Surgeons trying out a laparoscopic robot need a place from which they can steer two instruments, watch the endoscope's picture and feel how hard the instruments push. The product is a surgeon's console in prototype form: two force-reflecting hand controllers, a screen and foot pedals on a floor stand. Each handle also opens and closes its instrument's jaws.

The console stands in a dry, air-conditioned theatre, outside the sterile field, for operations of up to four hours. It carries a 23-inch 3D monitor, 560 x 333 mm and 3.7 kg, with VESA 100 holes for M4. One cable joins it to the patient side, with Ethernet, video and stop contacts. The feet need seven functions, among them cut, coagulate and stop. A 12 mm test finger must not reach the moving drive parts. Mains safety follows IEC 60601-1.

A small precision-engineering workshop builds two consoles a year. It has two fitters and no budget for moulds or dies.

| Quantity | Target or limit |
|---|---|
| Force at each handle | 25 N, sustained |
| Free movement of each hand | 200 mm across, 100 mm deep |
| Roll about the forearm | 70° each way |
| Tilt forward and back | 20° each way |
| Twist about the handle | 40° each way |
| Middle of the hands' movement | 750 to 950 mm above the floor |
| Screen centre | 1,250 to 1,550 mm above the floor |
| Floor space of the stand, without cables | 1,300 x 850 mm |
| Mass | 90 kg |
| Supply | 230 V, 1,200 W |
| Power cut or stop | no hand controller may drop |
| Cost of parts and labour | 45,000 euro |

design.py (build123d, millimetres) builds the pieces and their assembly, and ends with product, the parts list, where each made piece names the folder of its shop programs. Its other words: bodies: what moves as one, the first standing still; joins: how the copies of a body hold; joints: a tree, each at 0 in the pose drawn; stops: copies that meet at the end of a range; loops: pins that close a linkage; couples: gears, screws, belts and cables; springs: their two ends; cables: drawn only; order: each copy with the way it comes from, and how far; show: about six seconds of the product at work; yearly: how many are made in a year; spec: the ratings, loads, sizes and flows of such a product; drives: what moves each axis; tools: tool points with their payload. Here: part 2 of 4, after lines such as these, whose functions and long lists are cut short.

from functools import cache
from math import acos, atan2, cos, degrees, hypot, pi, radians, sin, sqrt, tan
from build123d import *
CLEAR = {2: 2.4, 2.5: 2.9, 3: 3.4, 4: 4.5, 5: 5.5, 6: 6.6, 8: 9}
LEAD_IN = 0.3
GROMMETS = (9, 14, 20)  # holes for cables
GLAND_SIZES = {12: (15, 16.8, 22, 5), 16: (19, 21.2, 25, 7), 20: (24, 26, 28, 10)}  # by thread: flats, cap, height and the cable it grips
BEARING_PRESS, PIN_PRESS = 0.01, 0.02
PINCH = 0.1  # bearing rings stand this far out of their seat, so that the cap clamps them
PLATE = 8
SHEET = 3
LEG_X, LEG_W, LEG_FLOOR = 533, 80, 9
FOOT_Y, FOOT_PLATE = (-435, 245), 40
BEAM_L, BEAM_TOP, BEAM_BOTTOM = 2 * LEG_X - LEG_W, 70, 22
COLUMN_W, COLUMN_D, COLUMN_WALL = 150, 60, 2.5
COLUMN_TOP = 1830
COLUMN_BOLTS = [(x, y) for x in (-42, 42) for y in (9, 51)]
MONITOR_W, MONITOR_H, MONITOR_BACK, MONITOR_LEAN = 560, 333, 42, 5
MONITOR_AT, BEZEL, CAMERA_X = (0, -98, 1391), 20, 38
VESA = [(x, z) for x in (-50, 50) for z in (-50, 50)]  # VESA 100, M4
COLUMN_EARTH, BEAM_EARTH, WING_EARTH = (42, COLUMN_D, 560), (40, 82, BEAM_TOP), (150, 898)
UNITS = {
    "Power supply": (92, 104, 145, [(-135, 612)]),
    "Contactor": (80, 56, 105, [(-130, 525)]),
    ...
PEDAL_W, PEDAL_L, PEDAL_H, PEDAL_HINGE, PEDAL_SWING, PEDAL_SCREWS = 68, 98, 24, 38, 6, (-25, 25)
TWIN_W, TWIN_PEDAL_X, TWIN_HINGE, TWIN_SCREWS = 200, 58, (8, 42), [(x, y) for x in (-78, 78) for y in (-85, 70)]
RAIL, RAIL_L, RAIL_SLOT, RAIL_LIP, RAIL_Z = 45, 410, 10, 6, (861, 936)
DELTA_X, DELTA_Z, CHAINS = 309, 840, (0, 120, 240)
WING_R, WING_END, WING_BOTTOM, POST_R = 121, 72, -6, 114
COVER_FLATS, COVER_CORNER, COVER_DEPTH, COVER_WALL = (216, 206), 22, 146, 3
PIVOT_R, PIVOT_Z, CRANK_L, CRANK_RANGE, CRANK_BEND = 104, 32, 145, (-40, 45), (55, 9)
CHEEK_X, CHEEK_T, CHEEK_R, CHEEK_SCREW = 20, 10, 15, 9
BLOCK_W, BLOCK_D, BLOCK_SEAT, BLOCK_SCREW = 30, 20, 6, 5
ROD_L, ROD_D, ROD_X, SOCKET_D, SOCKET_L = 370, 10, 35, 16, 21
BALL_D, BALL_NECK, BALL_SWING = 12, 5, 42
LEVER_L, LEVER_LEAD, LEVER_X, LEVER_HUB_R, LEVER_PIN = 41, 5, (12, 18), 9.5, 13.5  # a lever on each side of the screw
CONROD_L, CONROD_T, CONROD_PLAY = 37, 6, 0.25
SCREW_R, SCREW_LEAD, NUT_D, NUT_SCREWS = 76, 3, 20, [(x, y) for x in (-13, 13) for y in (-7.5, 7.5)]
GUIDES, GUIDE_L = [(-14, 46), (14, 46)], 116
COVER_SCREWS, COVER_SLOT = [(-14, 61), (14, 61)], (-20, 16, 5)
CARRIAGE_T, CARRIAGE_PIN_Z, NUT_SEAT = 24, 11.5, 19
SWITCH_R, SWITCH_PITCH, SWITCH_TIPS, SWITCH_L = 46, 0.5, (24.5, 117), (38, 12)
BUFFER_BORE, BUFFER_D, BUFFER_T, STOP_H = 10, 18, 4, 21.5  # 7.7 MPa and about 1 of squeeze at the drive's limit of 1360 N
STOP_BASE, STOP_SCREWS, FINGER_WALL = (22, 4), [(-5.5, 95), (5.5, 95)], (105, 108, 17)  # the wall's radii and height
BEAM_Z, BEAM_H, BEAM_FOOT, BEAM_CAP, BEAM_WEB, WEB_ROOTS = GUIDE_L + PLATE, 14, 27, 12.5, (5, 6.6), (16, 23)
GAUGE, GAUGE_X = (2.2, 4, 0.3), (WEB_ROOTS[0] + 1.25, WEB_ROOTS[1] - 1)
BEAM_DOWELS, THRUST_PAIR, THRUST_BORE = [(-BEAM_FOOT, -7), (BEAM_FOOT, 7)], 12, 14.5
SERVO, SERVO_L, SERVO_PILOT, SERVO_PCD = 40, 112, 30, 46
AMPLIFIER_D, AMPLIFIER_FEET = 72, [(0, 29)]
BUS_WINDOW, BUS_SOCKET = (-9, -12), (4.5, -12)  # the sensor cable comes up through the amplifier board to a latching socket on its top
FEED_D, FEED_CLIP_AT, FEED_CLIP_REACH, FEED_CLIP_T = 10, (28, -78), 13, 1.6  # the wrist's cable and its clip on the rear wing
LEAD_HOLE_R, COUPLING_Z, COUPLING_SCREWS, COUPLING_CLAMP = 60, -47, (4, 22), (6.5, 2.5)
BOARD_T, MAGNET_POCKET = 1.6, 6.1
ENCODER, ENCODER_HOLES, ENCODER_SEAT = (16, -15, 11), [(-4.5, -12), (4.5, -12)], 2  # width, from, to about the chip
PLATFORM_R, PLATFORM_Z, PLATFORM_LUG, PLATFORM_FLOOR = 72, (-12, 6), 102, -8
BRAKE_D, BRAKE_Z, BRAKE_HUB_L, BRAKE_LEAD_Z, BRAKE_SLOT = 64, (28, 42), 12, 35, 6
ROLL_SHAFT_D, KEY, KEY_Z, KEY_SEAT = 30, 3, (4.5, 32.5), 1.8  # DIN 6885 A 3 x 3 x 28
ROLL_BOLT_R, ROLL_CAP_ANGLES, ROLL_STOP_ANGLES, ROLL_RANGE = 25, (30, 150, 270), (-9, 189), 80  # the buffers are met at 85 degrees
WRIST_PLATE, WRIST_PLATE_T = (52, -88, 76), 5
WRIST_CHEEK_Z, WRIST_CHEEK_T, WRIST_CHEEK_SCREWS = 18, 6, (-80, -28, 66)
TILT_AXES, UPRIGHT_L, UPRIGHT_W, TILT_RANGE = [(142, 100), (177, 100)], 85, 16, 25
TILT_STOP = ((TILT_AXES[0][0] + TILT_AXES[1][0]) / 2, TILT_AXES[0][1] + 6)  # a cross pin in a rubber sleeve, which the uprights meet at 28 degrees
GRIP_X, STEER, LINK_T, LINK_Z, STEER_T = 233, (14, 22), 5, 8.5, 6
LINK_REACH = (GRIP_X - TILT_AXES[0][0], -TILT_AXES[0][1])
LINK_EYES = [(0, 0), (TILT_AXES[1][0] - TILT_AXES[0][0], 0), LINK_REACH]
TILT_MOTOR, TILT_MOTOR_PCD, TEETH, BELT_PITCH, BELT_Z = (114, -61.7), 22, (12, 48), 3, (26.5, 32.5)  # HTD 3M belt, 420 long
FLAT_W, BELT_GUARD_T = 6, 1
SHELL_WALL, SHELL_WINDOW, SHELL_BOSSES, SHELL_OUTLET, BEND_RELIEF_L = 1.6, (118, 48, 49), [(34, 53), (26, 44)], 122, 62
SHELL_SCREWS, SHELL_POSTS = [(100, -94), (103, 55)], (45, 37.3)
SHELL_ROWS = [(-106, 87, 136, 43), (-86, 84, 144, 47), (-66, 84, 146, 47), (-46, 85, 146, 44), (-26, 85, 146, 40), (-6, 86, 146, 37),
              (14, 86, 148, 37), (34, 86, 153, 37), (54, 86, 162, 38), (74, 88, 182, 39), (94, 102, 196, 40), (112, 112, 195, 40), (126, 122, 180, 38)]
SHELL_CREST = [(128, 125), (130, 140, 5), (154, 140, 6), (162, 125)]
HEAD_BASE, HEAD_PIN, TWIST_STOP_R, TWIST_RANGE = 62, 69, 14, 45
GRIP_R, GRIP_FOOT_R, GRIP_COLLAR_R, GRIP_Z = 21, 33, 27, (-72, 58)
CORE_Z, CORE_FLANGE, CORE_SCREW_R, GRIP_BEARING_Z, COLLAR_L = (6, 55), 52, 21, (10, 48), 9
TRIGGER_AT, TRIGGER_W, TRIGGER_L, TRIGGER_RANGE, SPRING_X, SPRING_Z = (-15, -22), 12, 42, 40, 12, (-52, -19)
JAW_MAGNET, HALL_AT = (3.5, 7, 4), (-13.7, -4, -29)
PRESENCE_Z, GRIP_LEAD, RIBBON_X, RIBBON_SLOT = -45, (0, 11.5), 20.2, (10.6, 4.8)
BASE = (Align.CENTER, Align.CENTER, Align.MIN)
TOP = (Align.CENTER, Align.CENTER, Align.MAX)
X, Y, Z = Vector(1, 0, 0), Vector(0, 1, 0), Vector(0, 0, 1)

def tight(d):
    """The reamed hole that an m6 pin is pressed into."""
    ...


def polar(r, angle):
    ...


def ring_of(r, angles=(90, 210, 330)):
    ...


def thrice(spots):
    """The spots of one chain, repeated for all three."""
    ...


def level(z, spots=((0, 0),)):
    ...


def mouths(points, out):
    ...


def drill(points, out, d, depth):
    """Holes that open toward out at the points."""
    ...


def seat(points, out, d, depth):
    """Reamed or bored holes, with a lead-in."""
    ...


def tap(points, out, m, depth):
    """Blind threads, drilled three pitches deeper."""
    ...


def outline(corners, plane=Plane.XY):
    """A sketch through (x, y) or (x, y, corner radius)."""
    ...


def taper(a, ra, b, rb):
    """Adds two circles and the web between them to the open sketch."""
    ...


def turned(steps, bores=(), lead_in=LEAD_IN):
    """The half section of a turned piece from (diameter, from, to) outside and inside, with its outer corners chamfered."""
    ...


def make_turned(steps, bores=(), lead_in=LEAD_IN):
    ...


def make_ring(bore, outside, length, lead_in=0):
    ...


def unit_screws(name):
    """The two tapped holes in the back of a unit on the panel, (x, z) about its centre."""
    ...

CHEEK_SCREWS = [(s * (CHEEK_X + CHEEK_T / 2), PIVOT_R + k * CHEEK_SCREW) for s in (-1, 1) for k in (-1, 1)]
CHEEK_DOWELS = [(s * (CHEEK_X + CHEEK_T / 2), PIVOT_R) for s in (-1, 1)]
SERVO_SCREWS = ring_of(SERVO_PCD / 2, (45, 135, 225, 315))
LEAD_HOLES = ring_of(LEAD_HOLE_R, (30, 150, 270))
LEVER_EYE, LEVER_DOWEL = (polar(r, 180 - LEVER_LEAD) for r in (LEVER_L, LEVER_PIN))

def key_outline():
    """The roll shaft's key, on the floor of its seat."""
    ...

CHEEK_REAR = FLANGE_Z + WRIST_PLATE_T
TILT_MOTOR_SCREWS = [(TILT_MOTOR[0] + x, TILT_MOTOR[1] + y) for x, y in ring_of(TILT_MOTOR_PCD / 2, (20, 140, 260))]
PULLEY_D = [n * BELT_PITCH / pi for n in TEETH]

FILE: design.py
def make_wrist_cheek():
    """Both cheeks are alike: the left takes the motor in slots, the right the encoders"""
    (x1, y), (x2, _), t = *TILT_AXES, WRIST_CHEEK_T
    corners = [(CHEEK_REAR, -100, 3), (112, -100, 5), (138, -76, 10), (138, 55, 20), (x2 + 13, y - 16, 8), (x2 + 13, y + 15, 10), (x1 - 12, y + 15, 12), (CHEEK_REAR, 74, 3)]
    with BuildPart() as part:
        with BuildSketch():
            add(outline(corners))
            add(outline([(102, -38, 6), (131, -38, 6), (131, 47, 6), (102, 47, 6)]), mode=Mode.SUBTRACT)
            add(outline([(112, 58, 4), (132, 58, 4), (164, 79, 2), (118, 79, 4)]), mode=Mode.SUBTRACT)
            with Locations(TILT_MOTOR):
                SlotCenterToCenter(2, 9, rotation=90, mode=Mode.SUBTRACT)
            with Locations(*TILT_MOTOR_SCREWS):
                SlotCenterToCenter(2, CLEAR[3], rotation=90, mode=Mode.SUBTRACT)
        extrude(amount=t, dir=Z)
        seat(level(t, TILT_AXES), Z, 16 - BEARING_PRESS, t)  # F688 bearing
        seat(level(t, [TILT_STOP]), Z, tight(5), t)
        drill(level(t, [(ax + hx, ay + hy) for ax, ay in TILT_AXES for hx, hy in ENCODER_HOLES]), Z, 2, t)
        drill(level(t, SHELL_SCREWS), Z, 3, t)
        tap([(CHEEK_REAR, y, t / 2) for y in WRIST_CHEEK_SCREWS], -X, 3, 8)
    return part.part


def make_belt_guard():
    """A clear sheet between the left cheek and the belt, which keeps fingers in the shell's window off the pulleys"""
    with BuildPart() as part:
        with BuildSketch():
            add(outline([(92, -101, 3), (130, -101, 5), (141, -80), (142.5, 0), (148.5, 34), (157, 54), (176, 74), (190, 94, 8), (189, 112, 8), (176, 122, 8),
                         (125, 122, 6), (108, 96), (92, 72, 8)]))
            for centres, d in (([TILT_MOTOR], 32), (TILT_AXES, 10), (SHELL_SCREWS, CLEAR[3])):
                with Locations(*centres):
                    Circle(d / 2, mode=Mode.SUBTRACT)
        extrude(amount=BELT_GUARD_T, dir=Z)
    return part.part


def make_tilt_shaft(end, flats):
    """A shaft of non-magnetic drawn bar, with flats for set screws and a magnet in its right end"""
    start = 0.5 - WRIST_CHEEK_Z - WRIST_CHEEK_T
    with BuildPart() as part:
        revolve(turned([(8, start, end)], [(MAGNET_POCKET, start, start + 2.5)], 0.25), Axis.Z)
        with Locations(*[(0, -3.5, z) for z in flats]):
            Box(8, 2, FLAT_W, align=(Align.CENTER, Align.MAX, Align.CENTER), mode=Mode.SUBTRACT)
    return part.part


PULLEY_SCREW_Z, SMALL_PULLEY_SCREW_Z = BELT_Z[1] + 4.5, BELT_Z[1] + 2.7


def make_drive_shaft():
    return make_tilt_shaft(BELT_Z[1] + 9, (0, PULLEY_SCREW_Z))


def make_idler_shaft():
    return make_tilt_shaft(WRIST_CHEEK_Z + WRIST_CHEEK_T, (0,))


def make_shaft_collar():
    return make_ring(8.1, 10.4, COLLAR_L, 0.2)


def upright(steering):
    """A bar from a tilt shaft to the links' pivot; the driven one has a forked horn for the steering link."""
    w, top = UPRIGHT_W / 2, (0, UPRIGHT_L)
    horn = (STEER[0], UPRIGHT_L + STEER[1])
    with BuildPart() as part:
        with BuildSketch() as sketch:
            taper((0, 0), 9, top, 6.5)
            if steering:
                taper(top, 6.5, horn, 6.5)
                fillet([v for v in sketch.vertices() if v.X > 0 and abs(v.Y - UPRIGHT_L) < 4], 8)
            with Locations((0, UPRIGHT_L / 2 + 2)):
                SlotOverall(UPRIGHT_L - 30, 8.4, rotation=90, mode=Mode.SUBTRACT)
        extrude(amount=w, both=True)
        seat(level(w), Z, 8.02, UPRIGHT_W)
        drill(level(w, [top]), Z, 5, UPRIGHT_W)
        drill([(0, -9, 0)], -Y, 4, 6)
        if steering:
            seat(level(w, [horn]), Z, tight(4), UPRIGHT_W)
            with Locations((0, horn[1] - 10)):
                Box(60, 20, STEER_T + 0.4, align=(Align.CENTER, Align.MIN, Align.CENTER), mode=Mode.SUBTRACT)
    return part.part


def make_driven_upright():
    return upright(True)


def make_idler_upright():
    return upright(False)


def make_curved_link():
    """Rides level on both uprights and sweeps down to the grip's head."""
    rear, front, low = LINK_EYES
    with BuildPart() as part:
        with BuildSketch() as sketch:
            taper(rear, 11, front, 11)
            SlotArc(ThreePointArc(front, (74, -42), low, mode=Mode.PRIVATE), 22)
            fillet(sketch.vertices().sort_by_distance((30, -11, 0))[0], 12)
        extrude(amount=LINK_T / 2, both=True)
        seat(level(LINK_T / 2, LINK_EYES), Z, 10, LINK_T)
    return part.part


def make_steering_link():
    """Keeps the grip parallel to the uprights, so that it tilts about its own centre."""
    with BuildPart() as part:
        with BuildSketch():
            SlotArc(ThreePointArc((0, 0), (69, -25), LINK_REACH, mode=Mode.PRIVATE), 12)
        extrude(amount=STEER_T / 2, both=True)
        seat(level(STEER_T / 2, [(0, 0), LINK_REACH]), Z, 6, STEER_T)
    return part.part


def make_pivot_bush():
    """Brass, pressed into a curved link; the shoulder screw's head lies in its flange."""
    return make_turned([(10.04, -LINK_T - 0.4, 0), (24, 0, 4)], [(6, -LINK_T - 0.4, 1.4), (12, 1.4, 4)])


@cache
def wrist_shell():
    """Both halves as one, with the window for the links and the opening for the wrist plate."""
    def skin(wall):
        rows = [(y + wall * ((k == 0) - (k == len(SHELL_ROWS) - 1)), *row) for k, (y, *row) in enumerate(SHELL_ROWS)]
        with BuildPart() as solid:
            for y, rear, front, half in rows:
                with BuildSketch(Plane(((rear + front) / 2, y, 0), X, Y)):
                    RectangleRounded(front - rear - 2 * wall, 2 * (half - wall), 10 - wall)
            loft()
        return solid.part

    outer, inner = skin(0), skin(SHELL_WALL)
    (w, y0, y1), (window_x, window_y, window_w), face = WRIST_PLATE, SHELL_WINDOW, WRIST_CHEEK_Z + WRIST_CHEEK_T
    with BuildPart() as part:
        add(outer)
        for spot, (d, reach) in zip(TILT_AXES, SHELL_BOSSES):
            with Locations(spot):
                Cylinder(d / 2, 2 * reach)
        for z in (-SHELL_BOSSES[0][1], SHELL_BOSSES[0][1], -SHELL_BOSSES[1][1], SHELL_BOSSES[1][1]):
            fillet(part.edges().filter_by(GeomType.CIRCLE).filter_by_position(Axis.Z, z - 0.01, z + 0.01), 3)
        add(inner, mode=Mode.SUBTRACT)
        with Locations(TILT_AXES[0]):
            Cylinder(SHELL_BOSSES[0][0] / 2 - 3, 2 * (SHELL_BOSSES[0][1] - 3), mode=Mode.SUBTRACT)
        for s, foot in ((-1, face), (1, face + BELT_GUARD_T)):
            for screw, reach in zip(SHELL_SCREWS, SHELL_POSTS):
                with mouths([(*screw, s * foot)], Z * s):
                    Cylinder(5, reach - foot, align=BASE)
            drill(level(s * 50, SHELL_SCREWS), Z * s, CLEAR[3], 50 - face)
            drill(level(s * 50, SHELL_SCREWS), Z * s, 6.2, 50 - face - 5)
        window = outline([(window_y, -window_w / 2, 5), (150, -window_w / 2), (150, window_w / 2), (window_y, window_w / 2, 5)], Plane.YZ.offset(window_x))
        extrude(window, 100, dir=X, mode=Mode.SUBTRACT)
        with Locations((window_x, SHELL_ROWS[-2][0], 0)):
            Box(30, 30, window_w, align=(Align.CENTER, Align.MIN, Align.CENTER), mode=Mode.SUBTRACT)
        with Locations((CHEEK_REAR + 0.3, (y0 + y1) / 2)):
            Box(20, y1 - y0 + 0.8, w + 0.8, align=(Align.MAX, Align.CENTER, Align.CENTER), mode=Mode.SUBTRACT)
        drill([(SHELL_OUTLET, SHELL_ROWS[0][0], 0)], -Y, GROMMETS[0] + 0.3, 4)
    return part.part


def make_shell_left():
    """The belt's side, with a crest over the large pulley."""
    with BuildPart() as crest:
        extrude(outline(SHELL_CREST, Plane.XY.offset(SHELL_WINDOW[2] / 2 + 0.5)), 12.5, dir=Z)
        fillet(crest.faces().sort_by(Axis.Z)[-1].edges().sort_by(Axis.Y)[1:], 3)
    with BuildPart() as part:
        add(wrist_shell())
        split(bisect_by=Plane.XY.offset(0.2))
        add(crest.part)
        with Locations((*TILT_AXES[0], BELT_Z[0] - 1)):
            Cylinder(PULLEY_D[1] / 2 + 2.5, BELT_Z[1] - BELT_Z[0] + 2, align=BASE, mode=Mode.SUBTRACT)  # room for the belt
    return part.part


def make_shell_right():
    with BuildPart() as part:
        add(wrist_shell())
        split(bisect_by=Plane.XY.offset(-0.2), keep=Keep.BOTTOM)
    return part.part


# ======================================================================== Hand unit: x toward the surgeon, z up along the grip

def make_grip_head():
    """Hangs between the curved links; drawn about their pivot, in the wrist's axes."""
    w, base = UPRIGHT_W / 2, HEAD_BASE - UPRIGHT_L
    with BuildPart() as part:
        with BuildSketch():
            taper((0, 0), 8, STEER, 6.5)
            Polygon((-8, 0), (-8, base), (STEER[0] + 6.5, base), (STEER[0] + 6.5, STEER[1]), align=None)
        extrude(amount=w, both=True)
        drill(level(w), Z, 5, UPRIGHT_W)
        seat(level(w, [STEER]), Z, tight(4), UPRIGHT_W)
        with Locations((0, STEER[1] - 9)):
            Box(60, 20, STEER_T + 0.4, align=(Align.CENTER, Align.MIN, Align.CENTER), mode=Mode.SUBTRACT)
        seat([(0, base, 0)], -Y, 8.02, 14)
        seat([(TWIST_STOP_R, base, 0)], -Y, tight(4), 9)
        seat(level(w, [(0, HEAD_PIN - UPRIGHT_L)]), Z, tight(3), UPRIGHT_W)
    return part.part


def make_grip_spindle():
    """Non-magnetic drawn bar, pinned in the head; its own head carries the grip and the twist magnet"""
    low, z = CORE_Z[0] + 0.5, GRIP_BEARING_Z[0]
    with BuildPart() as part:
        revolve(turned([(10.4, low, z), (8, z, HEAD_BASE + 13)], [(MAGNET_POCKET, low, low + 2.5)]), Axis.Z)
        drill([(0, 4, HEAD_PIN)], Y, 3, 8)
    return part.part


def make_grip_core():
    """Metal core of the grip; the slot in its flange ends the twist"""
    low, top = CORE_Z
    with BuildPart() as part:
        revolve(turned([(30, low, CORE_FLANGE), (48, CORE_FLANGE, top)], [(16 - BEARING_PRESS, low, GRIP_BEARING_Z[1] + 5), (13, GRIP_BEARING_Z[1] + 5, top)]), Axis.Z)
        with BuildSketch(Plane.XY.offset(top)):
            SlotArc(CenterArc((0, 0), TWIST_STOP_R, -TWIST_RANGE, 2 * TWIST_RANGE, mode=Mode.PRIVATE), 4.2)
        extrude(amount=-2, mode=Mode.SUBTRACT)
        drill(level(top, ring_of(CORE_SCREW_R, (60, 180, 300))), Z, CLEAR[3], top - CORE_FLANGE)
        with BuildSketch(Plane.XY.offset(top)):
            with Locations((RIBBON_X, 0)):
                SlotOverall(*RIBBON_SLOT, rotation=90)
        extrude(amount=CORE_FLANGE - top, mode=Mode.SUBTRACT)
        tap(level(low, ENCODER_HOLES), -Z, 2, 5.5)
    return part.part


def make_core_spacer():
    return make_ring(13.5, 15.9, GRIP_BEARING_Z[1] - GRIP_BEARING_Z[0] - 5, 0.2)


def make_grip():
    (low, top), r, (px, pz) = GRIP_Z, GRIP_R, TRIGGER_AT
    with BuildPart() as part:
        section = [(0, low), (GRIP_FOOT_R, low), (GRIP_FOOT_R, low + 2.5), (r, low + 7, 9), (r, 31, 6), (GRIP_COLLAR_R, 39, 4), (GRIP_COLLAR_R, top), (0, top)]
        revolve(outline(section, Plane.XZ), Axis.Z)
        with BuildSketch(Plane.XY.rotated((0, 0, -45)).offset(30)):
            Ellipse(r - 1, 12)
        with BuildSketch(Plane.XY.rotated((0, 0, -45)).offset(42)):
            with Locations((8, 0)):
                Ellipse(25, 19)
        with BuildSketch(Plane.XY.rotated((0, 0, -45)).offset(52)):
            with Locations((8, 0)):
                Ellipse(24, 18)
        loft(ruled=True)  # thumb ledge
        drill(level(top), Z, 48.8, top - CORE_FLANGE)
        drill(level(top), Z, 33, top + 10)  # with room for the encoder's lead under its board
        drill(level(CORE_FLANGE, ring_of(CORE_SCREW_R, (60, 180, 300))), Z, 4, 7)
        with Locations((0, 0, SPRING_Z[0] + 4)):
            Box(33, TRIGGER_W + 0.8, 56, align=BASE, mode=Mode.SUBTRACT)
        with Locations((HALL_AT[0] + 1.7, HALL_AT[1] + 2, HALL_AT[2])):
            Box(5, 5, HALL_AT[2] - SPRING_Z[0], align=Align.MAX)  # ledge for the Hall sensor
        with Locations((HALL_AT[0] + 1.7, -TRIGGER_W / 2, HALL_AT[2])):
            Box(28, 3.4, 4.5, align=(Align.MIN, Align.MAX, Align.MAX), mode=Mode.SUBTRACT)  # way of its lead, past the lever
        drill([(px + SPRING_X, 0, SPRING_Z[0] + 4)], Z, 9.4, 4)  # seat of the spring
        with Locations((-r, 0, pz - 5)):
            Box(12, TRIGGER_W + 0.8, 21, align=BASE, mode=Mode.SUBTRACT)
        with Locations((px - 4, -r, pz), (px - 4, r, pz)):
            Box(15, 2 * r - 20, 8, mode=Mode.SUBTRACT)  # flats for the lever's pin
        drill([(px, r, pz)], Y, 3, 2 * r)
        drill(level(low, [GRIP_LEAD]), -Z, 6.5, -low)
        drill(level(low, [GRIP_LEAD]), -Z, GROMMETS[0], PLATE + 0.5)
        extrude(outline([(10, -4), (18.2, -4), (18.2, 34), (22, 42), (22, top), (10, top)], Plane.XZ), 4.5, both=True, mode=Mode.SUBTRACT)  # way of the ribbon
        with BuildSketch(Plane.XZ.offset(TRIGGER_W / 2)):
            with Locations((0, PRESENCE_Z)):
                SlotOverall(9.2, 4.7, rotation=90)
        extrude(amount=r, mode=Mode.SUBTRACT)
    return part.part


def make_trigger():
    """Jaw lever on the far side of the grip; its heel is the open stop, its hub holds the magnet and its tail takes the spring"""
    def lever(along, out):
        return polar(hypot(along, out), 90 + TRIGGER_RANGE + degrees(atan2(out, along)))

    inner, seat_z = GRIP_R + TRIGGER_AT[0], SPRING_Z[1] - TRIGGER_AT[1]
    with BuildPart() as part:
        with BuildSketch():
            Circle(5)
            add(outline([(0, -5), (0, 5), (*lever(12, inner), 2), (*lever(TRIGGER_L, inner), 2), (*lever(TRIGGER_L, inner + 5), 2), (-11, -5)]))
            Polygon((0, 0), (5, seat_z), (25, seat_z), (25, seat_z + 6), (5, seat_z + 6), (0, 5), align=None)
        extrude(amount=TRIGGER_W / 2, both=True)
        with mouths([(SPRING_X, seat_z, 0)], -Y):
            Cone(3, 1.8, 3, align=BASE)
        drill(level(TRIGGER_W / 2), Z, 3.2, TRIGGER_W)
        drill(level(TRIGGER_W / 2), Z, JAW_MAGNET[1] + 0.2, JAW_MAGNET[2])
    return part.part


def make_trigger_spring():
    return make_ring(7.4, 9, SPRING_Z[1] - SPRING_Z[0])


# ======================================================================== Bought parts, to their catalogue sizes

def make_screw(standard, m, length):
    """ISO 4762 cap, ISO 7380 button, ISO 10642 countersunk or ISO 4026 set screw."""
    key = {2: 1.5, 2.5: 2, 3: 2.5, 4: 3, 5: 4, 6: 5, 8: 6}[m]
    if standard == "ISO4762":
        d = {2: 3.8, 2.5: 4.5, 3: 5.5, 4: 7, 5: 8.5, 6: 10, 8: 13}[m]
        head, top = [(m / 2, 0), (d / 2, 0), (d / 2, 0.9 * m), (0.45 * d, m)], m
    elif standard == "ISO7380":
        d, top, key = {3: 5.7, 4: 7.6, 5: 9.5, 6: 10.5, 8: 14}[m], 0.55 * m, 0.65 * m
        head = [(m / 2, 0), (d / 2, 0), (d / 2, 0.15 * top), (0.42 * d, 0.6 * top), (0.42 * m, top)]
    elif standard == "ISO10642":
        head, top, key = [(m / 2, -0.62 * m), (1.12 * m, 0)], 0, 0.65 * m
    else:
        head, top, key = [(m / 2, 0)], 0, 0.5 * m
    with BuildPart() as part:
        revolve(outline([(0, -length), (0.39 * m, -length), (m / 2, 0.12 * m - length), *head, (0, top)], Plane.XZ), Axis.Z)
        with BuildSketch(Plane.XY.offset(top)):
            RegularPolygon(key / 2, 6, major_radius=False)
        extrude(amount=-0.4 * m, mode=Mode.SUBTRACT)
    return part.part


def make_hexagon(flats, height, bore):
    with BuildPart() as part:
        with BuildSketch():
            RegularPolygon(flats / 2, 6, major_radius=False)
            Circle(bore / 2, mode=Mode.SUBTRACT)
        extrude(amount=height)
    return part.part


def make_pin(d, length, lead_in=LEAD_IN):
    return make_turned([(d, 0, length)], lead_in=lead_in)


def make_insert():
    return make_turned([(4, -4, 0)], [(3, -4, 0)], 0)


BEARINGS = {"608": (8, 12.5, 22, 7), "696": (6, 8.9, 15, 5), "706": (6, 9.8, 17, 6), "688": (8, 10.6, 16, 5), "F688": (8, 10.6, 16, 5), "6806": (30, 34, 42, 7)}


def make_inner_ring(number):
    bore, race, _, width = BEARINGS[number]
    return make_ring(bore, race, width)


def make_outer_ring(number):
    """With balls and shields, which lie a little below the faces; F688 has a flange."""
    _, race, outside, width = BEARINGS[number]
    steps = [(18, 0, 1), (outside, 1, width)] if number == "F688" else [(outside, 0, width)]
    shield = outside - 0.4 * (outside - race)
    return make_turned(steps, [(shield, 0, 0.2), (race + 0.08, 0.2, width - 0.2), (shield, width - 0.2, width)], 0)


def make_levelling_foot():
    return make_turned([(40, 0, 6), (14, 6, LEG_FLOOR), (8, LEG_FLOOR, LEG_FLOOR + 16)], lead_in=0.8)


def flat(height, z):
    """A flat for a set screw, on the +y side of a shaft."""
    with Locations((0, height, z)):
        Box(8, 2, 5, align=(Align.CENTER, Align.MIN, Align.CENTER), mode=Mode.SUBTRACT)


def make_ball_screw():
    nut = BEAM_Z + BEAM_H + PINCH
    return make_turned([(6, -32, 1), (8, 1, nut - THRUST_PAIR), (6, nut - THRUST_PAIR, nut + 4)])


def make_ball_nut():
    with BuildPart() as part:
        with BuildSketch():
            Circle(19)
            Rectangle(40, 22, mode=Mode.INTERSECT)
        extrude(amount=-5)
        Cylinder(NUT_D / 2, 23, align=BASE)
        drill(level(23), Z, 8.06, 28)
        drill(level(0, NUT_SCREWS), Z, CLEAR[3], 5)
    return part.part


def make_coupling():
    """A bellows between two slit hubs, each drawn shut by a screw; the larger bore bottoms on the servo's shaft."""
    folds, (x, y) = [(19 if k % 2 else 15, 8 + 2 * k, 10 + 2 * k) for k in range(5)], COUPLING_CLAMP
    with BuildPart() as part:
        revolve(turned([(19, 0, 8), *folds, (19, 18, 26)], [(8.02, 0, 11), (6.02, 11, 26)], 0), Axis.Z)
        with Locations(*[(0, 0, z) for z in COUPLING_SCREWS]):
            Box(10, 1, 8, align=(Align.MIN, Align.CENTER, Align.CENTER), mode=Mode.SUBTRACT)
        for d, depth in ((5, 10 - y), (CLEAR[2.5], 10), (2.5, 20)):
            drill([(x, 10, z) for z in COUPLING_SCREWS], Y, d, depth)
    return part.part


def make_servo():
    """Flange at z = 0; brake and encoder at the far end; one socket, on the -y side, takes all its leads."""
    with BuildPart() as part:
        with BuildSketch():
            RectangleRounded(SERVO, SERVO, 1.5)
        extrude(amount=-SERVO_L)
        drill(level(-SERVO_L, ring_of(SERVO_PCD / 2 + 2, (45, 135, 225, 315))), -Z, 12, SERVO_L - 6)
        Cylinder(SERVO_PILOT / 2, 2.5, align=BASE)
        drill(level(0, SERVO_SCREWS), Z, CLEAR[4], 6)
        with Locations((0, -SERVO / 2 - 5, 14 - SERVO_L)):
            Box(16, 10, 16)
        drill(level(2.5), Z, 8.08, 10)
        drill(level(-7.5), Z, 18.08, 40)
    return part.part


def make_servo_rotor():
    return make_turned([(18, -47.45, -7.55), (8, -7.55, 25)])


def make_roll_brake():
    """Coil, springs and armature; z = 0 is the face that is screwed down."""
    length = BRAKE_Z[1] - BRAKE_Z[0]
    with BuildPart() as part:
        revolve(turned([(BRAKE_D, -length, 0)], [(38.1, -length, 0)]), Axis.Z)
        drill(level(-length, ring_of(ROLL_BOLT_R)), -Z, CLEAR[3], length)
        drill(level(-length, ring_of(ROLL_BOLT_R)), -Z, 6, 4)
    return part.part

def make_keyed_ring(outside, length):
    """The roll motor's rotor or the brake's hub, bored for the shaft and its key."""
    with BuildPart() as part:
        add(make_ring(ROLL_SHAFT_D + 0.04, outside, length, LEAD_IN))
        Box(KEY, ROLL_SHAFT_D / 2 + 1.4, length, align=(Align.CENTER, Align.MAX, Align.MIN), mode=Mode.SUBTRACT)
    return part.part


def make_key():
    with BuildPart() as part:
        extrude(key_outline(), KEY, dir=-Y)
    return part.part


def make_ball_stud():
    """Angle ball joint with a wide swing: the ball is at the origin, and the M6 stud points to -z. The neck thickens as its moment grows."""
    reach = ROD_X - BLOCK_W / 2
    with BuildPart() as part:
        revolve(outline([(0, -reach - 7.5), (2.6, -reach - 7.5), (3, -reach - 7), (3, -reach), (4, -reach), (4, 5 - reach), (BALL_NECK / 2, -8.5, 6), (BALL_NECK / 2, 0), (0, 0)], Plane.XZ), Axis.Z)
        Sphere(BALL_D / 2)
        with BuildSketch(Plane.XY.offset(-reach)):
            RegularPolygon(4.5, 6, major_radius=False)
        extrude(amount=5)
    return part.part


def make_ball_boot():
    with BuildPart() as part:
        revolve(outline([(3.55, -13), (5, -13), (7, -9, 3), (7, -5.5), (BALL_NECK / 2, -5.5), (BALL_NECK / 2, -8.3)], Plane.XZ), Axis.Z)
        Sphere(SOCKET_D / 2 + 0.2, mode=Mode.SUBTRACT)
    return part.part


def make_ball_socket():
    """Opens toward -x; the M6 shank points along z. The stud's neck lies along the mouth's cone half a degree past the full swing."""
    lean = radians(BALL_SWING + 0.5)
    throat = BALL_NECK / 2 / cos(lean)
    with BuildPart() as part:
        revolve(turned([(7, 0, SOCKET_L - 4), (9, SOCKET_L - 4, SOCKET_L), (6, SOCKET_L, SOCKET_L + 14)], lead_in=0.5), Axis.Z)
        Sphere(SOCKET_D / 2, rotation=(0, 90, 0))
        Sphere(BALL_D / 2 + 0.04, rotation=(0, 90, 0), mode=Mode.SUBTRACT)
        with mouths([(0, 0, 0)], -X):
            Cone(throat, throat + BALL_D * tan(lean), BALL_D, align=BASE, mode=Mode.SUBTRACT)
    return part.part


def make_block(*size):
    with BuildPart() as part:
        Box(*size, align=BASE)
    return part.part


def make_flat_motor():
    with BuildPart() as part:
        revolve(turned([(43, -27, 0)], [(20.08, -20, -6), (4.08, -6, 0)], 0), Axis.Z)
        drill(level(0, [(x - TILT_MOTOR[0], y - TILT_MOTOR[1]) for x, y in TILT_MOTOR_SCREWS]), Z, 3, 5.5)
    return part.part


def make_flat_motor_rotor():
    with BuildPart() as part:
        revolve(turned([(20, -19.95, -6.05), (4, -6.05, BELT_Z[1] + 4.5 - WRIST_CHEEK_Z)]), Axis.Z)
        flat(1.5, SMALL_PULLEY_SCREW_Z - WRIST_CHEEK_Z)
    return part.part


def make_small_pulley():
    a, b = BELT_Z
    with BuildPart() as part:
        revolve(turned([(15, a - 1.2, a - 0.4), (PULLEY_D[0], a - 0.4, b + 0.4), (15, b + 0.4, b + 1), (13, b + 1, b + 5)], [(4.02, a - 1.2, b + 5)], 0), Axis.Z)
        drill([(0, 6.5, SMALL_PULLEY_SCREW_Z)], Y, 3, 6.5)
    return part.part


def make_large_pulley():
    a, b = BELT_Z
    with BuildPart() as part:
        revolve(turned([(PULLEY_D[1], a - 0.5, b + 0.5), (18, b + 0.5, b + 8.5)], [(8.02, a - 0.5, b + 8.5)]), Axis.Z)
        drill([(0, -9, PULLEY_SCREW_Z)], -Y, 4, 6)
    return part.part


def make_belt():
    def band(extra):
        with BuildSketch(Plane.XY.offset(BELT_Z[0])) as sketch:
            taper(TILT_MOTOR, PULLEY_D[0] / 2 + extra, TILT_AXES[0], PULLEY_D[1] / 2 + extra)
        return sketch.sketch

    with BuildPart() as part:
        extrude(band(1), BELT_Z[1] - BELT_Z[0], dir=Z)
        extrude(band(0), BELT_Z[1] - BELT_Z[0], dir=Z, mode=Mode.SUBTRACT)
    return part.part


def make_shoulder_screw(m, shoulder, length, head):
    """The thread is 7 long; head is its diameter and height."""
    with BuildPart() as part:
        revolve(turned([(m, -7, 0), (shoulder - 0.04, 0, length), (head[0], length, length + head[1])], lead_in=0.4), Axis.Z)
        with BuildSketch(Plane.XY.offset(length + head[1])):
            RegularPolygon(shoulder / 4, 6, major_radius=False)
        extrude(amount=-2.5, mode=Mode.SUBTRACT)
    return part.part


def make_cover_post():
    """A hexagon spacer with a stud below and a thread above."""
    height = COVER_DEPTH - COVER_WALL - BEAM_Z
    with BuildPart() as part:
        with BuildSketch():
            RegularPolygon(2.75, 6, major_radius=False)
        extrude(amount=height)
        Cylinder(1.5, 6, align=TOP)
        drill(level(height), Z, 3, 7)
    return part.part


def make_presence_sensor():
    with BuildPart() as part:
        with BuildSketch():
            SlotOverall(9, 4.5, rotation=90)
        extrude(amount=-12)
    return part.part


def make_monitor():
    with BuildPart() as part:
        with BuildSketch(Plane.XZ):
            RectangleRounded(MONITOR_W, MONITOR_H, 5)
        extrude(amount=-18)
        with BuildSketch(Plane.XZ.offset(-18)):
            RectangleRounded(MONITOR_W - 30, MONITOR_H - 50, 20)
        with BuildSketch(Plane.XZ.offset(-MONITOR_BACK)):
            RectangleRounded(300, 190, 20)
        loft()
        Box(MONITOR_W - 2 * BEZEL, 10, MONITOR_H - 2 * BEZEL, mode=Mode.SUBTRACT)
        with Locations(*[(x, 9, -MONITOR_H / 2) for x in range(90, 211, 24)]):
            Box(14, 6, 3)  # keys
        drill([(x, MONITOR_BACK, z) for x, z in VESA], Y, 4, 9)
    return part.part


def make_screen():
    return make_block(MONITOR_W - 2 * BEZEL - 2.4, MONITOR_H - 2 * BEZEL - 2.4, 2)


def make_camera():
    """Its clip straddles the monitor's top edge, which is at z = 0."""
    with BuildPart() as part:
        extrude(outline([(-3, -8), (0, -8), (0, 0), (18, 0), (18, -20), (21, -20), (21, 5), (8, 34, 2), (-6, 34, 2), (-6, 8), (-3, 8)], Plane.YZ), 17, both=True)
        extrude(outline([(-6, 5), (21, 5), (14, 22, 2), (-6, 22, 2)], Plane.YZ), 50, dir=-X)
        with BuildSketch(Plane.XZ.offset(6)):
            with Locations((0, 9)):
                RectangleRounded(68, 24, 8)
        extrude(amount=22)
        with mouths([(5, -28, 9)], -Y):
            Cylinder(11, 5, align=BASE)
        drill([(5, -33, 9)], -Y, 15, 2)
        with Locations((-13, -28, 9), (25, -28, 9)):
            Box(6, 2, 11, mode=Mode.SUBTRACT)  # lamp and microphone
    return part.part


def make_unit(name, vents=None, mains=False):
    """A cased unit on the panel: back at y = 0, terminal block below, and columns and rows of vents in its face.
    On a mains unit a hood closes over the terminals."""
    w, h, d, _ = UNITS[name]
    terminals = (w - 4, 12, 12) if mains else (w - 8, 10, 8)
    with BuildPart() as part:
        with BuildSketch(Plane.XZ):
            RectangleRounded(w, h, 3)
        extrude(amount=d)
        with Locations((0, -d, 7 - h / 2)):
            Box(*terminals)
        drill([(x, 0, z) for x, z in unit_screws(name)], Y, 4, 9)
        if vents:
            with BuildSketch(Plane.XZ.offset(d)):
                with Locations((0, 5)):
                    with HexLocations(3.6, *vents):
                        RegularPolygon(2.7, 6)
            extrude(amount=-6, mode=Mode.SUBTRACT)
    return part.part


def make_power_supply():
    _, h, d, _ = UNITS["Power supply"]
    with BuildPart() as part:
        add(make_unit("Power supply", (13, 9), mains=True))
        with mouths([(20, -d, 16 - h / 2)], -Y):
            Cylinder(2, 2, align=BASE)  # lamp
    return part.part


def make_gland(m):
    """Its thread points to -z; its seal is drawn shut on the cable."""
    flats, cap, height, bore = GLAND_SIZES[m]
    neck = 0.4 * flats
    with BuildPart() as part:
        revolve(outline([(0, 0), (neck, 0), (neck, 5.5), (cap / 2, 5.5), (cap / 2, height, cap / 4), (0, height)], Plane.XZ), Axis.Z)
        Cylinder(m / 2, 8, align=TOP)
        add(make_hexagon(flats, 3.5, bore))
        drill(level(height), Z, bore, height + 8)
    return part.part


def make_link_socket():
    return make_turned([(22, -28, 0), (29, 0, 3), (23, 3, 14)], [(17, 6, 14)], 0.6)


def make_stop_head():
    return make_turned([(22, -20, 0), (29, 0, 5), (18, 5, 16), (40, 16, 28)], lead_in=2)


def make_reset_head():
    """A flush button in its collar."""
    return make_turned([(22, -20, 0), (29, 0, 10)], [(23, 8, 10)], 0.6)


def make_stop_contacts():
    return make_turned([(32, -50, -SHEET)], [(22, -22, -SHEET)], 0)


def pedal_wedge(x, width, hinge, length, rear):
    """Adds the block that a treadle rocks on: level behind the pivot, sloping in front of it."""
    y, z = hinge
    ridge = y - 5 * sin(radians(PEDAL_SWING / 2))
    side = [(y + rear, 0), (y + rear, z + 5), (ridge, z + 5, 5), (y - length, z + 5 - (ridge - y + length) * sin(radians(PEDAL_SWING)) / cos(radians(PEDAL_SWING))), (y - length, 0)]
    extrude(outline(side, Plane.YZ.offset(x)), width / 2, both=True)
    with mouths([(x, y, z)], X):
        Cylinder(2, width + 5)


def make_pedal_base():
    with BuildPart() as part:
        pedal_wedge(0, PEDAL_W - 5.2, (PEDAL_HINGE, PEDAL_H - 8), 80, 8)
        for s in (-1, 1):
            with mouths([(s * (PEDAL_W / 2 + 0.2), PEDAL_HINGE, PEDAL_H - 8)], X * s):
                Cylinder(2, 1, align=TOP)
                Cone(3.5, 2.5, 1.5, align=BASE)  # heads of the pivot
        drill(level(0, [(0, y) for y in PEDAL_SCREWS]), -Z, 3, 8)
    return part.part


def make_treadle(tread):
    """A cap about its pivot, with ribs, a square pad or a plain top."""
    with BuildPart() as part:
        with BuildSketch(Plane.XY.offset(8)):
            with Locations((0, -PEDAL_HINGE)):
                RectangleRounded(PEDAL_W, PEDAL_L, 3)
        extrude(amount=-14)
        fillet(part.edges().group_by(Axis.Z)[-1], 2)
        with Locations((0, -PEDAL_HINGE, 5)):
            Box(PEDAL_W - 5, PEDAL_L - 3, 12, align=TOP, mode=Mode.SUBTRACT)
        if tread == "ribs":
            with Locations(*[(0, -y, 8) for y in range(20, 81, 10)]):
                Box(PEDAL_W - 14, 3, 1.2, mode=Mode.SUBTRACT)
        elif tread == "pad":
            with BuildSketch(Plane.XY.offset(8)):
                with Locations((0, -PEDAL_HINGE - 12)):
                    RectangleRounded(PEDAL_W - 12, 64, 3)
            extrude(amount=1.5)
        drill([(PEDAL_W / 2, 0, 0)], X, 4.1, PEDAL_W)
    return part.part


def make_twin_base():
    """The double foot switch for cutting and coagulating: plate, switch box and divider."""
    y, _ = TWIN_HINGE
    with BuildPart() as part:
        with BuildSketch():
            with Locations((0, 20)):
                RectangleRounded(TWIN_W, 230, 5)
        extrude(amount=4)
        extrude(outline([(y + 12, 0), (y + 12, 54, 4), (135, 54, 4), (135, 0)], Plane.YZ), TWIN_W / 2 - 1, both=True)
        extrude(outline([(y, 0), (y, 45, 3), (-55, 45, 12), (-88, 0)], Plane.YZ), 1.5, both=True)
        for s in (-1, 1):
            pedal_wedge(s * TWIN_PEDAL_X, 56.8, TWIN_HINGE, 45, 6)
        drill(level(0, TWIN_SCREWS), -Z, 3, 8)
    return part.part


def make_twin_treadle():
    """A stepped blade about its pivot."""
    with BuildPart() as part:
        extrude(outline([(8, 8), (-52, 8, 6), (-66, -2, 6), (-112, -2), (-112, -12), (-60, -12), (-50, -6), (8, -6)], Plane.YZ), 31, both=True)
        extrude(outline([(9, 5), (-51, 5), (-65, -5), (-109, -5), (-109, -13), (9, -13)], Plane.YZ), 28.5, both=True, mode=Mode.SUBTRACT)
        drill([(31, 0, 0)], X, 4.1, 62)
    return part.part


def make_grommet(hole):
    """A rubber sleeve with a collar, a little over the hole's size."""
    return make_turned([(1.025 * hole, -PLATE, 0), (hole + 2.6, 0, 1.2)], [(hole - 2.4, -PLATE, 1.2)], 0)


def make_bend_relief():
    """A grommet with a long tapered tail."""
    with BuildPart() as part:
        add(make_grommet(GROMMETS[0]))
        Cone(5.6, 4.2, BEND_RELIEF_L, align=BASE)
        drill(level(BEND_RELIEF_L), Z, GROMMETS[0] - 2.4, BEND_RELIEF_L)
    return part.part


def make_ribbon_grommet():
    length, width = RIBBON_SLOT
    with BuildPart() as part:
        for extra, amount in ((0.15, CORE_FLANGE - CORE_Z[1]), (1.4, 1)):
            with BuildSketch():
                SlotOverall(length + extra, width + extra, rotation=90)
                SlotOverall(length - 2, width - 2, rotation=90, mode=Mode.SUBTRACT)
            extrude(amount=amount)
    return part.part


def make_feed_clip():
    """A rubber-lined P-clip: its screw is at the origin, and the cable runs along x."""
    centre = (-FEED_CLIP_REACH, FEED_D / 2 + FEED_CLIP_T)
    with BuildPart() as part:
        with BuildSketch(Plane.YZ):
            with Locations((centre[0], 0)):
                Rectangle(FEED_CLIP_REACH + 6, FEED_CLIP_T, align=Align.MIN)
            with Locations(centre):
                Circle(centre[1])
                Circle(FEED_D / 2, mode=Mode.SUBTRACT)
        extrude(amount=6, both=True)
        drill(level(FEED_CLIP_T), Z, CLEAR[4], FEED_CLIP_T)
    return part.part


def make_earth_lug():
    with BuildPart() as part:
        with BuildSketch():
            taper((0, 0), 4, (12, 0), 2)
            Circle(2.15, mode=Mode.SUBTRACT)
        extrude(amount=0.8, dir=Z)
    return part.part


def make_junction_box():
    with BuildPart() as part:
        Box(80, 90, 40, align=BASE)
        fillet(part.edges().filter_by_position(Axis.Z, 10, 41), 8)
        with Locations((0, 10, 40)):
            Box(36, 30, 3, mode=Mode.SUBTRACT)  # window
        with Locations((-40, 0, 14), (-40, 22, 26)):
            Box(8, 14, 8, mode=Mode.SUBTRACT)  # sockets
    return part.part


# ======================================================================== Layout: where each copy sits, what holds it, and in which order it goes in
#
# In the two controllers, all screws, set screws, ball studs and nuts that bite in metal go in with medium threadlocker.

places, bodies = {}, {"frame": []}
joins, joints, stops, loops, couples, springs, drives, tools, cables, order = ([] for _ in range(10))
WORLD = Location()


def at(frame, point, z_dir=Z, x_dir=None):
    return frame * Plane(origin=point, z_dir=z_dir, **({} if x_dir is None else {"x_dir": x_dir})).location


def spot(frame, *point):
    return list((frame * Pos(*point)).position)


def way(frame, direction):
    return list((frame * Pos(direction)).position - frame.position)


def put(piece, place, body="frame"):
    places.setdefault(piece, []).append(place)
    copy = f"{piece}-{len(places[piece])}"
    bodies.setdefault(body, []).append(copy)
    return copy


def join(kind, host, *copies):
    joins.extend([copy, host, kind] for copy in copies)


class Bench:
    """A run of assembly steps, with directions given in a frame of its own."""

    def __init__(self, name, frame=WORLD, body="frame", steps=None):
        self.name, self.frame, self.body, self.steps = name, frame, body, [] if steps is None else steps

    def within(self, frame=None, body=None):
        return Bench(self.name, frame or self.frame, body or self.body, self.steps)

    def step(self, copies, source, travel):
        self.steps.append({"put": copies, "from": way(self.frame, source), "travel": travel} if self.steps else {"put": copies})
        return copies

    def fit(self, piece, place=WORLD, source=Z, travel=40):
        return self.fit_all(piece, [place], source, travel)[0]

    def fit_all(self, piece, all_places, source=Z, travel=40):
        return self.step([put(piece, self.frame * p, self.body) for p in all_places], source, travel)

    def fit_at(self, piece, points, source, travel=30):
        """Pieces whose own z points the way they come from: screws, nuts, spacers."""
        return self.fit_all(piece, [at(WORLD, p, source) for p in points], source, travel)

    def screws(self, piece, points, source):
        return self.fit_at(piece, points, source, int(piece.rpartition("x")[2]) + 3)

    def unit(self, parts, place, source, travel):
        """The parts of a bought unit, each (piece, body), go in together."""
        return self.step([put(piece, self.frame * place, body) for piece, body in parts], source, travel)

    def bearing(self, number, place, inner_body, outer_body, source, travel):
        return self.unit([(f"Inner ring {number}", inner_body), (f"Outer ring {number}", outer_body)], place, source, travel)

    def take(self, group, source=Z, travel=40, further=None):
        """Puts in what was built aside; further is a second move outward, in the product's axes."""
        self.steps.append({"group": group.name, "steps": group.steps})
        move = {"path": [way(self.frame, source * travel), list(further)]} if further else {"from": way(self.frame, source), "travel": travel}
        self.steps.append({"put": ["@" + group.name], **({} if all("group" in s for s in self.steps) else move)})


def joint(name, kind, on, moves, frame, axis, point=(0, 0, 0), **more):
    joints.append({"name": name, "type": kind, "on": on, "moves": moves, "at": spot(frame, *point), "axis": way(frame, axis), **more})


def loop(a, b, frame, axis, point=(0, 0, 0), **more):
    loops.append({"between": [a, b], "at": spot(frame, *point), "axis": way(frame, axis), **more})


def heading(points, k):
    """The direction of a smooth line through the points, at one of them."""
    near = [Vector(p) for p in points[max(k - 1, 0):k + 2]]
    return sum(((b - a).normalized() for a, b in zip(near, near[1:])), Vector()).normalized()


def course(runs):
    """Each run is (body, frame, points); a point is (x, y, z) or (x, y, z, direction). Gives (body, point, direction) in the product's axes."""
    marks = [(body, Vector(spot(frame, *p[:3])), Vector(way(frame, p[3])) if len(p) > 3 else None) for body, frame, points in runs for p in points]
    return [(body, p, heading([m[1] for m in marks], k) if direction is None else direction.normalized()) for k, (body, p, direction) in enumerate(marks)]


def cable(d, finish, *runs):
    cables.append({"d": d, "finish": finish, "through": [[body, list(p), list(along)] for body, p, along in course(runs)]})


def cores(wires, r, *runs):
    """The cores of a cable past the end of its jacket, each (d, finish), at r round one course."""
    marks = course(runs)
    for k, (d, finish) in enumerate(wires):
        through, out = [], Vector(way(at(WORLD, (0, 0, 0), marks[0][2]), polar(1, 360 * k / len(wires))))
        for body, p, along in marks:
            before = Vector(through[-1][2]) if through else along
            out -= (before + along) * (out.dot(along) / (1 + before.dot(along)))
            through.append([body, list(p + out * r), list(along)])
        cables.append({"d": d, "finish": finish, "through": through})


def fit_encoder(bench, face):
    """An encoder board on its seat, chip toward the face, whose z points out of the metal."""
    on = bench.within(bench.frame * face)
    on.fit("Encoder seat", travel=10)
    on.fit("Encoder board", Pos(0, 0, ENCODER_SEAT), travel=10)
    on.screws("Screw M2x8", level(ENCODER_SEAT + BOARD_T, ENCODER_HOLES), Z)
    return on.frame


def fit_board(bench, piece, z, gap, feet, travel):
    """A board with its spacers glued on, so that none is loose in the product."""
    on = Bench(f"{piece.lower()} of the {bench.name}", bench.frame * Pos(0, 0, z), bench.body)
    join("glue", on.fit(piece, Pos(0, 0, gap)), *on.fit_all(f"Spacer {gap}", [Pos(f) for f in feet], -Z, 10))
    bench.take(on, Z, travel)


def fit_grommets(bench, host, hole, points, source):
    join("press", host, *bench.fit_at(f"Grommet {hole}", points, source, 12))


def fit_earth_stud(bench, sheet, point, out, thickness):
    """A stud that is clinched into the bare sheet; it and the face under its washer are masked from the coat."""
    on = bench.within(at(WORLD, point, out, -X))
    join("press", sheet, on.fit("Earth stud", Pos(0, 0, -thickness), -Z, 15))
    for piece, z in (("Earth lock washer", 0), ("Earth lug", 0.5), ("Nut M4", 1.3)):
        on.fit(piece, Pos(0, 0, z), travel=14)


def fit_earth_screw(bench, point, out):
    """A lug on a serrated washer, over a tapped hole; the face under the washer is masked from the coat."""
    on = bench.within(at(WORLD, point, out, -X))
    for piece, z in (("Earth lock washer", 0), ("Earth lug", 0.5), ("Screw M4x10", 1.3)):
        on.fit(piece, Pos(0, 0, z), travel=14)


# ---- Stand

def build_stand():
    bench = Bench("stand")
    beam = bench.fit("Beam")
    join("weld", beam, bench.fit("Beam doubler", Pos(0, 0, BEAM_TOP - SHEET - PLATE), -Z, 60), bench.fit("Beam floor", Pos(0, 0, BEAM_BOTTOM - SHEET), -Z))
    for s in (-1, 1):
        leg = Bench(f"leg {s:+}", Pos(s * LEG_X, 0, 0))
        top = leg.fit("Leg top")
        sides = [leg.fit("Leg side", at(WORLD, (x, 0, 0), X, Y), X * out) for x, out in ((-LEG_W / 2, -1), (LEG_W / 2 - SHEET, 1))]
        join("weld", top, *sides)
        for plate in leg.fit_all("Foot plate", [Pos(0, y, LEG_FLOOR) for y in FOOT_Y], -Z):
            join("weld", plate, *sides)
        bench.take(leg, X * s)
        join("weld", beam, sides[s < 0])
    bench.fit_all("Levelling foot", [Pos(s * LEG_X, y, 0) for s in (-1, 1) for y in FOOT_Y], -Z)
    column = bench.fit("Column", Pos(0, COLUMN_D / 2, BEAM_TOP))
    bench.fit_at("Screw M8x30", level(BEAM_TOP - SHEET - PLATE, COLUMN_BOLTS), -Z, 80)
    join("glue", column, bench.fit("Column cap", Pos(0, COLUMN_D / 2, COLUMN_TOP)))
    fit_earth_screw(bench, BEAM_EARTH, Z)
    fit_earth_screw(bench, COLUMN_EARTH, Y)
    return bench, column


# ---- One chain of a delta: crank, levers, ball screw, carriage and connecting rods

def crank_angle(chain, platform):
    """The crank's angle from radial at which the rods reach the platform."""
    q = (chain.inverse() * platform).position + Vector(0, PLATFORM_R - PIVOT_R, -PIVOT_Z)
    return degrees(atan2(q.Z, q.Y) - acos((q.length ** 2 + CRANK_L ** 2 - ROD_L ** 2) / (2 * CRANK_L * hypot(q.Y, q.Z))))


def linkage(angle):
    """The lever's eye (radius, z) and the z of the carriage's rear face at a crank angle."""
    eye = Vector(PIVOT_R, PIVOT_Z) + Vector(LEVER_EYE).rotate(Axis.Z, angle)
    return eye.X, eye.Y, eye.Y + sqrt(CONROD_L ** 2 - (SCREW_R - eye.X) ** 2) - CARRIAGE_PIN_Z


def build_crank(name, chain, angle):
    crank_body, nut_body, screw_body = (f"{name} {part}" for part in ("crank", "carriage", "screw"))
    eye_r, eye_z, carriage_z = linkage(angle)
    eye, pin = Vector(0, eye_r, eye_z), Vector(0, SCREW_R, carriage_z + CARRIAGE_PIN_Z)
    pivot = chain * Pos(0, PIVOT_R, PIVOT_Z)
    arm = pivot * Rot(angle, 0, 0)

    bench = Bench(f"{name} crank unit", at(arm, (0, 0, 0), X, Y), crank_body)
    crank = bench.fit("Crank")
    dowel = bench.fit("Pin 5x30", Pos(*LEVER_DOWEL, -15), travel=25)
    levers = [bench.fit("Lever", at(WORLD, (0, 0, s * PLATE / 2), Z * s, LEVER_EYE), Z * s, 15) for s in (-1, 1)]
    shaft = bench.fit("Crank shaft", Rot(180, 0, 0), travel=55)
    for host in (dowel, shaft):
        join("press", host, crank, *levers)
    join("glue", shaft, bench.fit("Encoder magnet", Pos(0, 0, 0.5 - CHEEK_X - CHEEK_T), -Z, 10))
    bench.fit("Cross piece", at(WORLD, (CRANK_L, 0, 0), X, Z), X, 20)
    bench.screws("Screw M3x16", [(CRANK_L + 3.5, s * BLOCK_SCREW, 0) for s in (-1, 1)], X)
    for s in (-1, 1):
        side = Bench(f"{name} cheek {s:+}", at(pivot, (s * CHEEK_X, 0, 0), X * s, Y * s))
        cheek = side.fit("Bearing cheek")
        inner, outer = side.bearing("608", WORLD, crank_body, "frame", -Z, 12)
        join("press", cheek, outer)
        join("press", shaft, inner)
        if s < 0:
            fit_encoder(side, Pos(0, 0, CHEEK_T))  # on this side its plug points in under the cover
        bench.take(side, Z * s, 15)

    slide = Bench(f"{name} slide", chain * Pos(0, 0, carriage_z), nut_body)
    carriage = slide.fit("Carriage")
    join("glue", carriage, *slide.fit_all("Ball bushing", [Pos(g) for g in GUIDES], Z, 30))
    for z, out in ((2, -Z), (CARRIAGE_T - 2, Z)):
        join("glue", carriage, *slide.fit_at("Small magnet", [(0, SWITCH_R, z)], out, 10))
    nut, screw = slide.step([put("Ball nut", slide.frame * Pos(0, SCREW_R, NUT_SEAT) * Rot(180, 0, 0), nut_body), put("Ball screw", chain * Pos(0, SCREW_R), screw_body)], Z, 150)
    slide.screws("Button screw M3x12", level(NUT_SEAT + 5, [(x, y + SCREW_R) for x, y in NUT_SCREWS]), Z)
    bench = bench.within(chain)
    bench.take(slide, -Y, 45)

    joint(crank_body, "hinge", "frame", crank_body, pivot, X, range=[round(a - angle, 1) for a in CRANK_RANGE])
    joint(nut_body, "slide", "frame", nut_body, chain, Z, (*GUIDES[0], carriage_z + CARRIAGE_T / 2), range=[round(linkage(a)[2] - carriage_z + over, 1) for a, over in zip(CRANK_RANGE[::-1], (-0.5, 0.5))])
    for s in (-1, 1):
        rod_body, face, middle = f"{name} connecting rod {'ab'[s > 0]}", X * (s * LEVER_X[1]), X * (s * (LEVER_X[1] + CONROD_PLAY + CONROD_T / 2))
        link = Bench(f"{rod_body} with bushes", at(chain, eye + middle, X, pin - eye), rod_body)
        join("press", link.fit("Connecting rod"), *link.fit_all("Bush 8x6", [Pos(x, 0, -CONROD_T / 2) for x in (0, CONROD_L)], Z, 10))
        bench.take(link, X * s, 15)
        for point, holder in ((eye, crank_body), (pin, nut_body)):
            bench.within(body=holder).fit_at("Rod screw", [point + face], X * s, 18)
        joint(rod_body, "hinge", nut_body, rod_body, chain, X, pin + middle)
        loop(rod_body, crank_body, chain, X, eye + middle)
    joint(screw_body, "hinge", "frame", screw_body, chain, Z, (0, SCREW_R, 0))
    couples.append({"follows": screw_body, "drive": nut_body, "ratio": -360 / SCREW_LEAD, "between": [screw, nut], "unit": True})
    return bench, arm, screw


def feed_clip_at(hand):
    """The clip lies on the outer side of each rear wing."""
    x, y = FEED_CLIP_AT
    return -x if hand == "left" else x, y


def build_delta(hand, centre, platform):
    """Wings, three drives, sensing platform and cover; gives the bench and the three crank frames."""
    bench = Bench(f"{hand} controller", centre)
    turn_over = Rot(0, 180 * (hand == "left"), 0)
    wing = bench.fit("Front wing", Pos(0, 0, -PLATE / 2) * turn_over)
    chains = [(f"{hand} {k + 1}", bench.within(centre * Rot(0, 0, a))) for k, a in enumerate(CHAINS)]
    fit_grommets(bench, wing, GROMMETS[1], level(0), Z)
    fit_grommets(bench, wing, GROMMETS[0], level(0, LEAD_HOLES), Z)
    arms, screws = [], []
    for name, on in chains:
        inner, outer = on.bearing("696", Pos(0, SCREW_R, -5), f"{name} screw", "frame", Z, 10)
        join("press", wing, outer, *on.fit_at("Pin 3x10", level(-5, CHEEK_DOWELS), Z, 10))
        join("press", wing, *on.fit_all("Guide", [Pos(g) for g in GUIDES], Z, 20))
        on.fit_at("Nut M4", level(-PLATE, GUIDES), -Z, 10)
        on.fit("Rear limit switch", Pos(0, SWITCH_R, SWITCH_TIPS[0] - SWITCH_L[0]), -Z, 50)
        on.fit("Switch nut", Pos(0, SWITCH_R), Z, 35)
        block = on.fit("Stop block", travel=30)
        on.screws("Screw M3x10", level(STOP_BASE[1], STOP_SCREWS), Z)
        join("glue", block, on.fit("Buffer", Pos(0, SCREW_R, STOP_H), Z, 10))
        unit, arm, screw = build_crank(name, on.frame, crank_angle(on.frame, platform))
        on.take(unit, Z, 150)
        join("press", screw, inner)
        on.screws("Screw M4x16", level(-PLATE, CHEEK_SCREWS), -Z)
        arms.append(arm)
        screws.append(screw)

    deck = Bench(f"{hand} sensing platform", centre)
    sensing = deck.fit("Sensing platform", Pos(0, 0, GUIDE_L))
    join("glue", sensing, *deck.fit_at("Buffer", level(GUIDE_L, thrice([(0, SCREW_R)])), -Z, 10))
    fit_grommets(deck, sensing, GROMMETS[0], level(BEAM_Z, [BUS_WINDOW]), Z)
    bench.take(deck, Z, 40)
    for (name, on), screw in zip(chains, screws):
        on.fit("Front limit switch", Pos(0, SWITCH_R, SWITCH_TIPS[1]), Z, 25)
        on.fit("Switch nut", Pos(0, SWITCH_R, BEAM_Z), Z, 12)
        on.fit_at("Nut M4", level(BEAM_Z, GUIDES), Z, 10)
        on.fit_at("Cover post", level(BEAM_Z, COVER_SCREWS), Z, 10)
        cell = on.within(on.frame * Pos(0, SCREW_R, BEAM_Z))
        join("press", sensing, *cell.fit_at("Pin 3x10", level(-5, BEAM_DOWELS), Z, 10))
        beam = cell.fit("Load beam", travel=25)
        cell.screws("Screw M4x14", level(BEAM_WEB[1], [(-BEAM_FOOT, 0), (BEAM_FOOT, 0)]), Z)
        join("glue", beam, *cell.fit_all("Strain gauge", [Pos(s * x, 0, BEAM_WEB[1]) for s in (-1, 1) for x in GAUGE_X], travel=15))
        rings = BEAM_H + PINCH
        for z in (rings - THRUST_PAIR, rings - THRUST_PAIR / 2):
            inner, outer = cell.bearing("706", Pos(0, 0, z), f"{name} screw", "frame", Z, 20)
            join("press", beam, outer)
            join("press", screw, inner)
        cell.fit("Thrust cap", Pos(0, 0, rings), travel=10)
        cell.screws("Button screw M3x8", level(rings + 2, [(-BEAM_CAP, 0), (BEAM_CAP, 0)]), Z)
        cell.within(body=f"{name} screw").fit("Thin nut M6", Pos(0, 0, rings), travel=10)
    feet = thrice(AMPLIFIER_FEET)
    fit_board(bench, "Amplifier board", BEAM_Z, 5, feet, 20)
    bench.screws("Screw M3x12", level(BEAM_Z + 5 + BOARD_T, feet), Z)

    posts, back = thrice([(0, -POST_R)]), -2 * PLATE - RAIL
    bench.fit_at("Wing post", level(-PLATE, posts), -Z, 20)
    bench.screws("Screw M4x16", level(0, posts), Z)
    join("glue", wing, *bench.fit_all("Coupling guard", [Rot(0, 0, a) * Pos(0, SCREW_R, back + PLATE) for a in CHAINS], -Z, 30))
    rear = Bench(f"{hand} rear wing", centre)
    rear.fit("Rear wing", Pos(0, 0, back + PLATE / 2) * turn_over)
    rear.fit_at("Sensor cable gland", level(back), -Z, 12)
    rear.fit("Feed cable clip", at(WORLD, (*feed_clip_at(hand), back), -Z, -X), -Z, 15)
    rear.screws("Screw M4x8", level(back - FEED_CLIP_T, [feed_clip_at(hand)]), -Z)
    bench.take(rear, -Z, 50)
    bench.screws("Screw M4x16", level(back, posts), -Z)
    for (name, on), screw in zip(chains, screws):
        drive = Bench(f"{name} servo", on.frame * Pos(0, SCREW_R), f"{name} screw")
        servo, rotor = drive.unit([("Servo", "frame"), ("Servo rotor", drive.body)], Pos(0, 0, back), Z, 0)
        join("clamp", rotor, coupling := drive.fit("Coupling", Pos(0, 0, COUPLING_Z), Z, 15))
        drive.screws("Screw M2.5x8", [(*COUPLING_CLAMP, COUPLING_Z + COUPLING_SCREWS[0])], Y)
        on.take(drive, -Z, 45)
        on.screws("Screw M4x14", level(back - 6, [(x, y + SCREW_R) for x, y in SERVO_SCREWS[::2]]), -Z)
        on.within(drive.frame, drive.body).fit_at("Screw M2.5x8", [(*COUPLING_CLAMP, COUPLING_Z + COUPLING_SCREWS[1])], Y, 22)
        join("clamp", screw, coupling)
        # 0.32 N m rated and 0.72 at the drive's limit of 12.3 A, through 60.7:1 at the end of the stroke (90:1 in its middle), at 90 %.
        # The wrist's weight and 25 N of hand force ask 13.9 N m at most
        drives.append({"joint": f"{name} crank", "by": [servo, rotor], "rated": 17.4, "peak": 38.9, "speed": 200, "brake": True})
    bench.fit("Delta cover", travel=150)
    bench.screws("Cover screw M3x8", level(COVER_DEPTH, thrice(COVER_SCREWS)), Z)
    return bench, arms


# ---- Wrist and hand unit

OUTLETS = {"left": "White grommet", "right": "Bend relief"}  # at both ends of the white loop
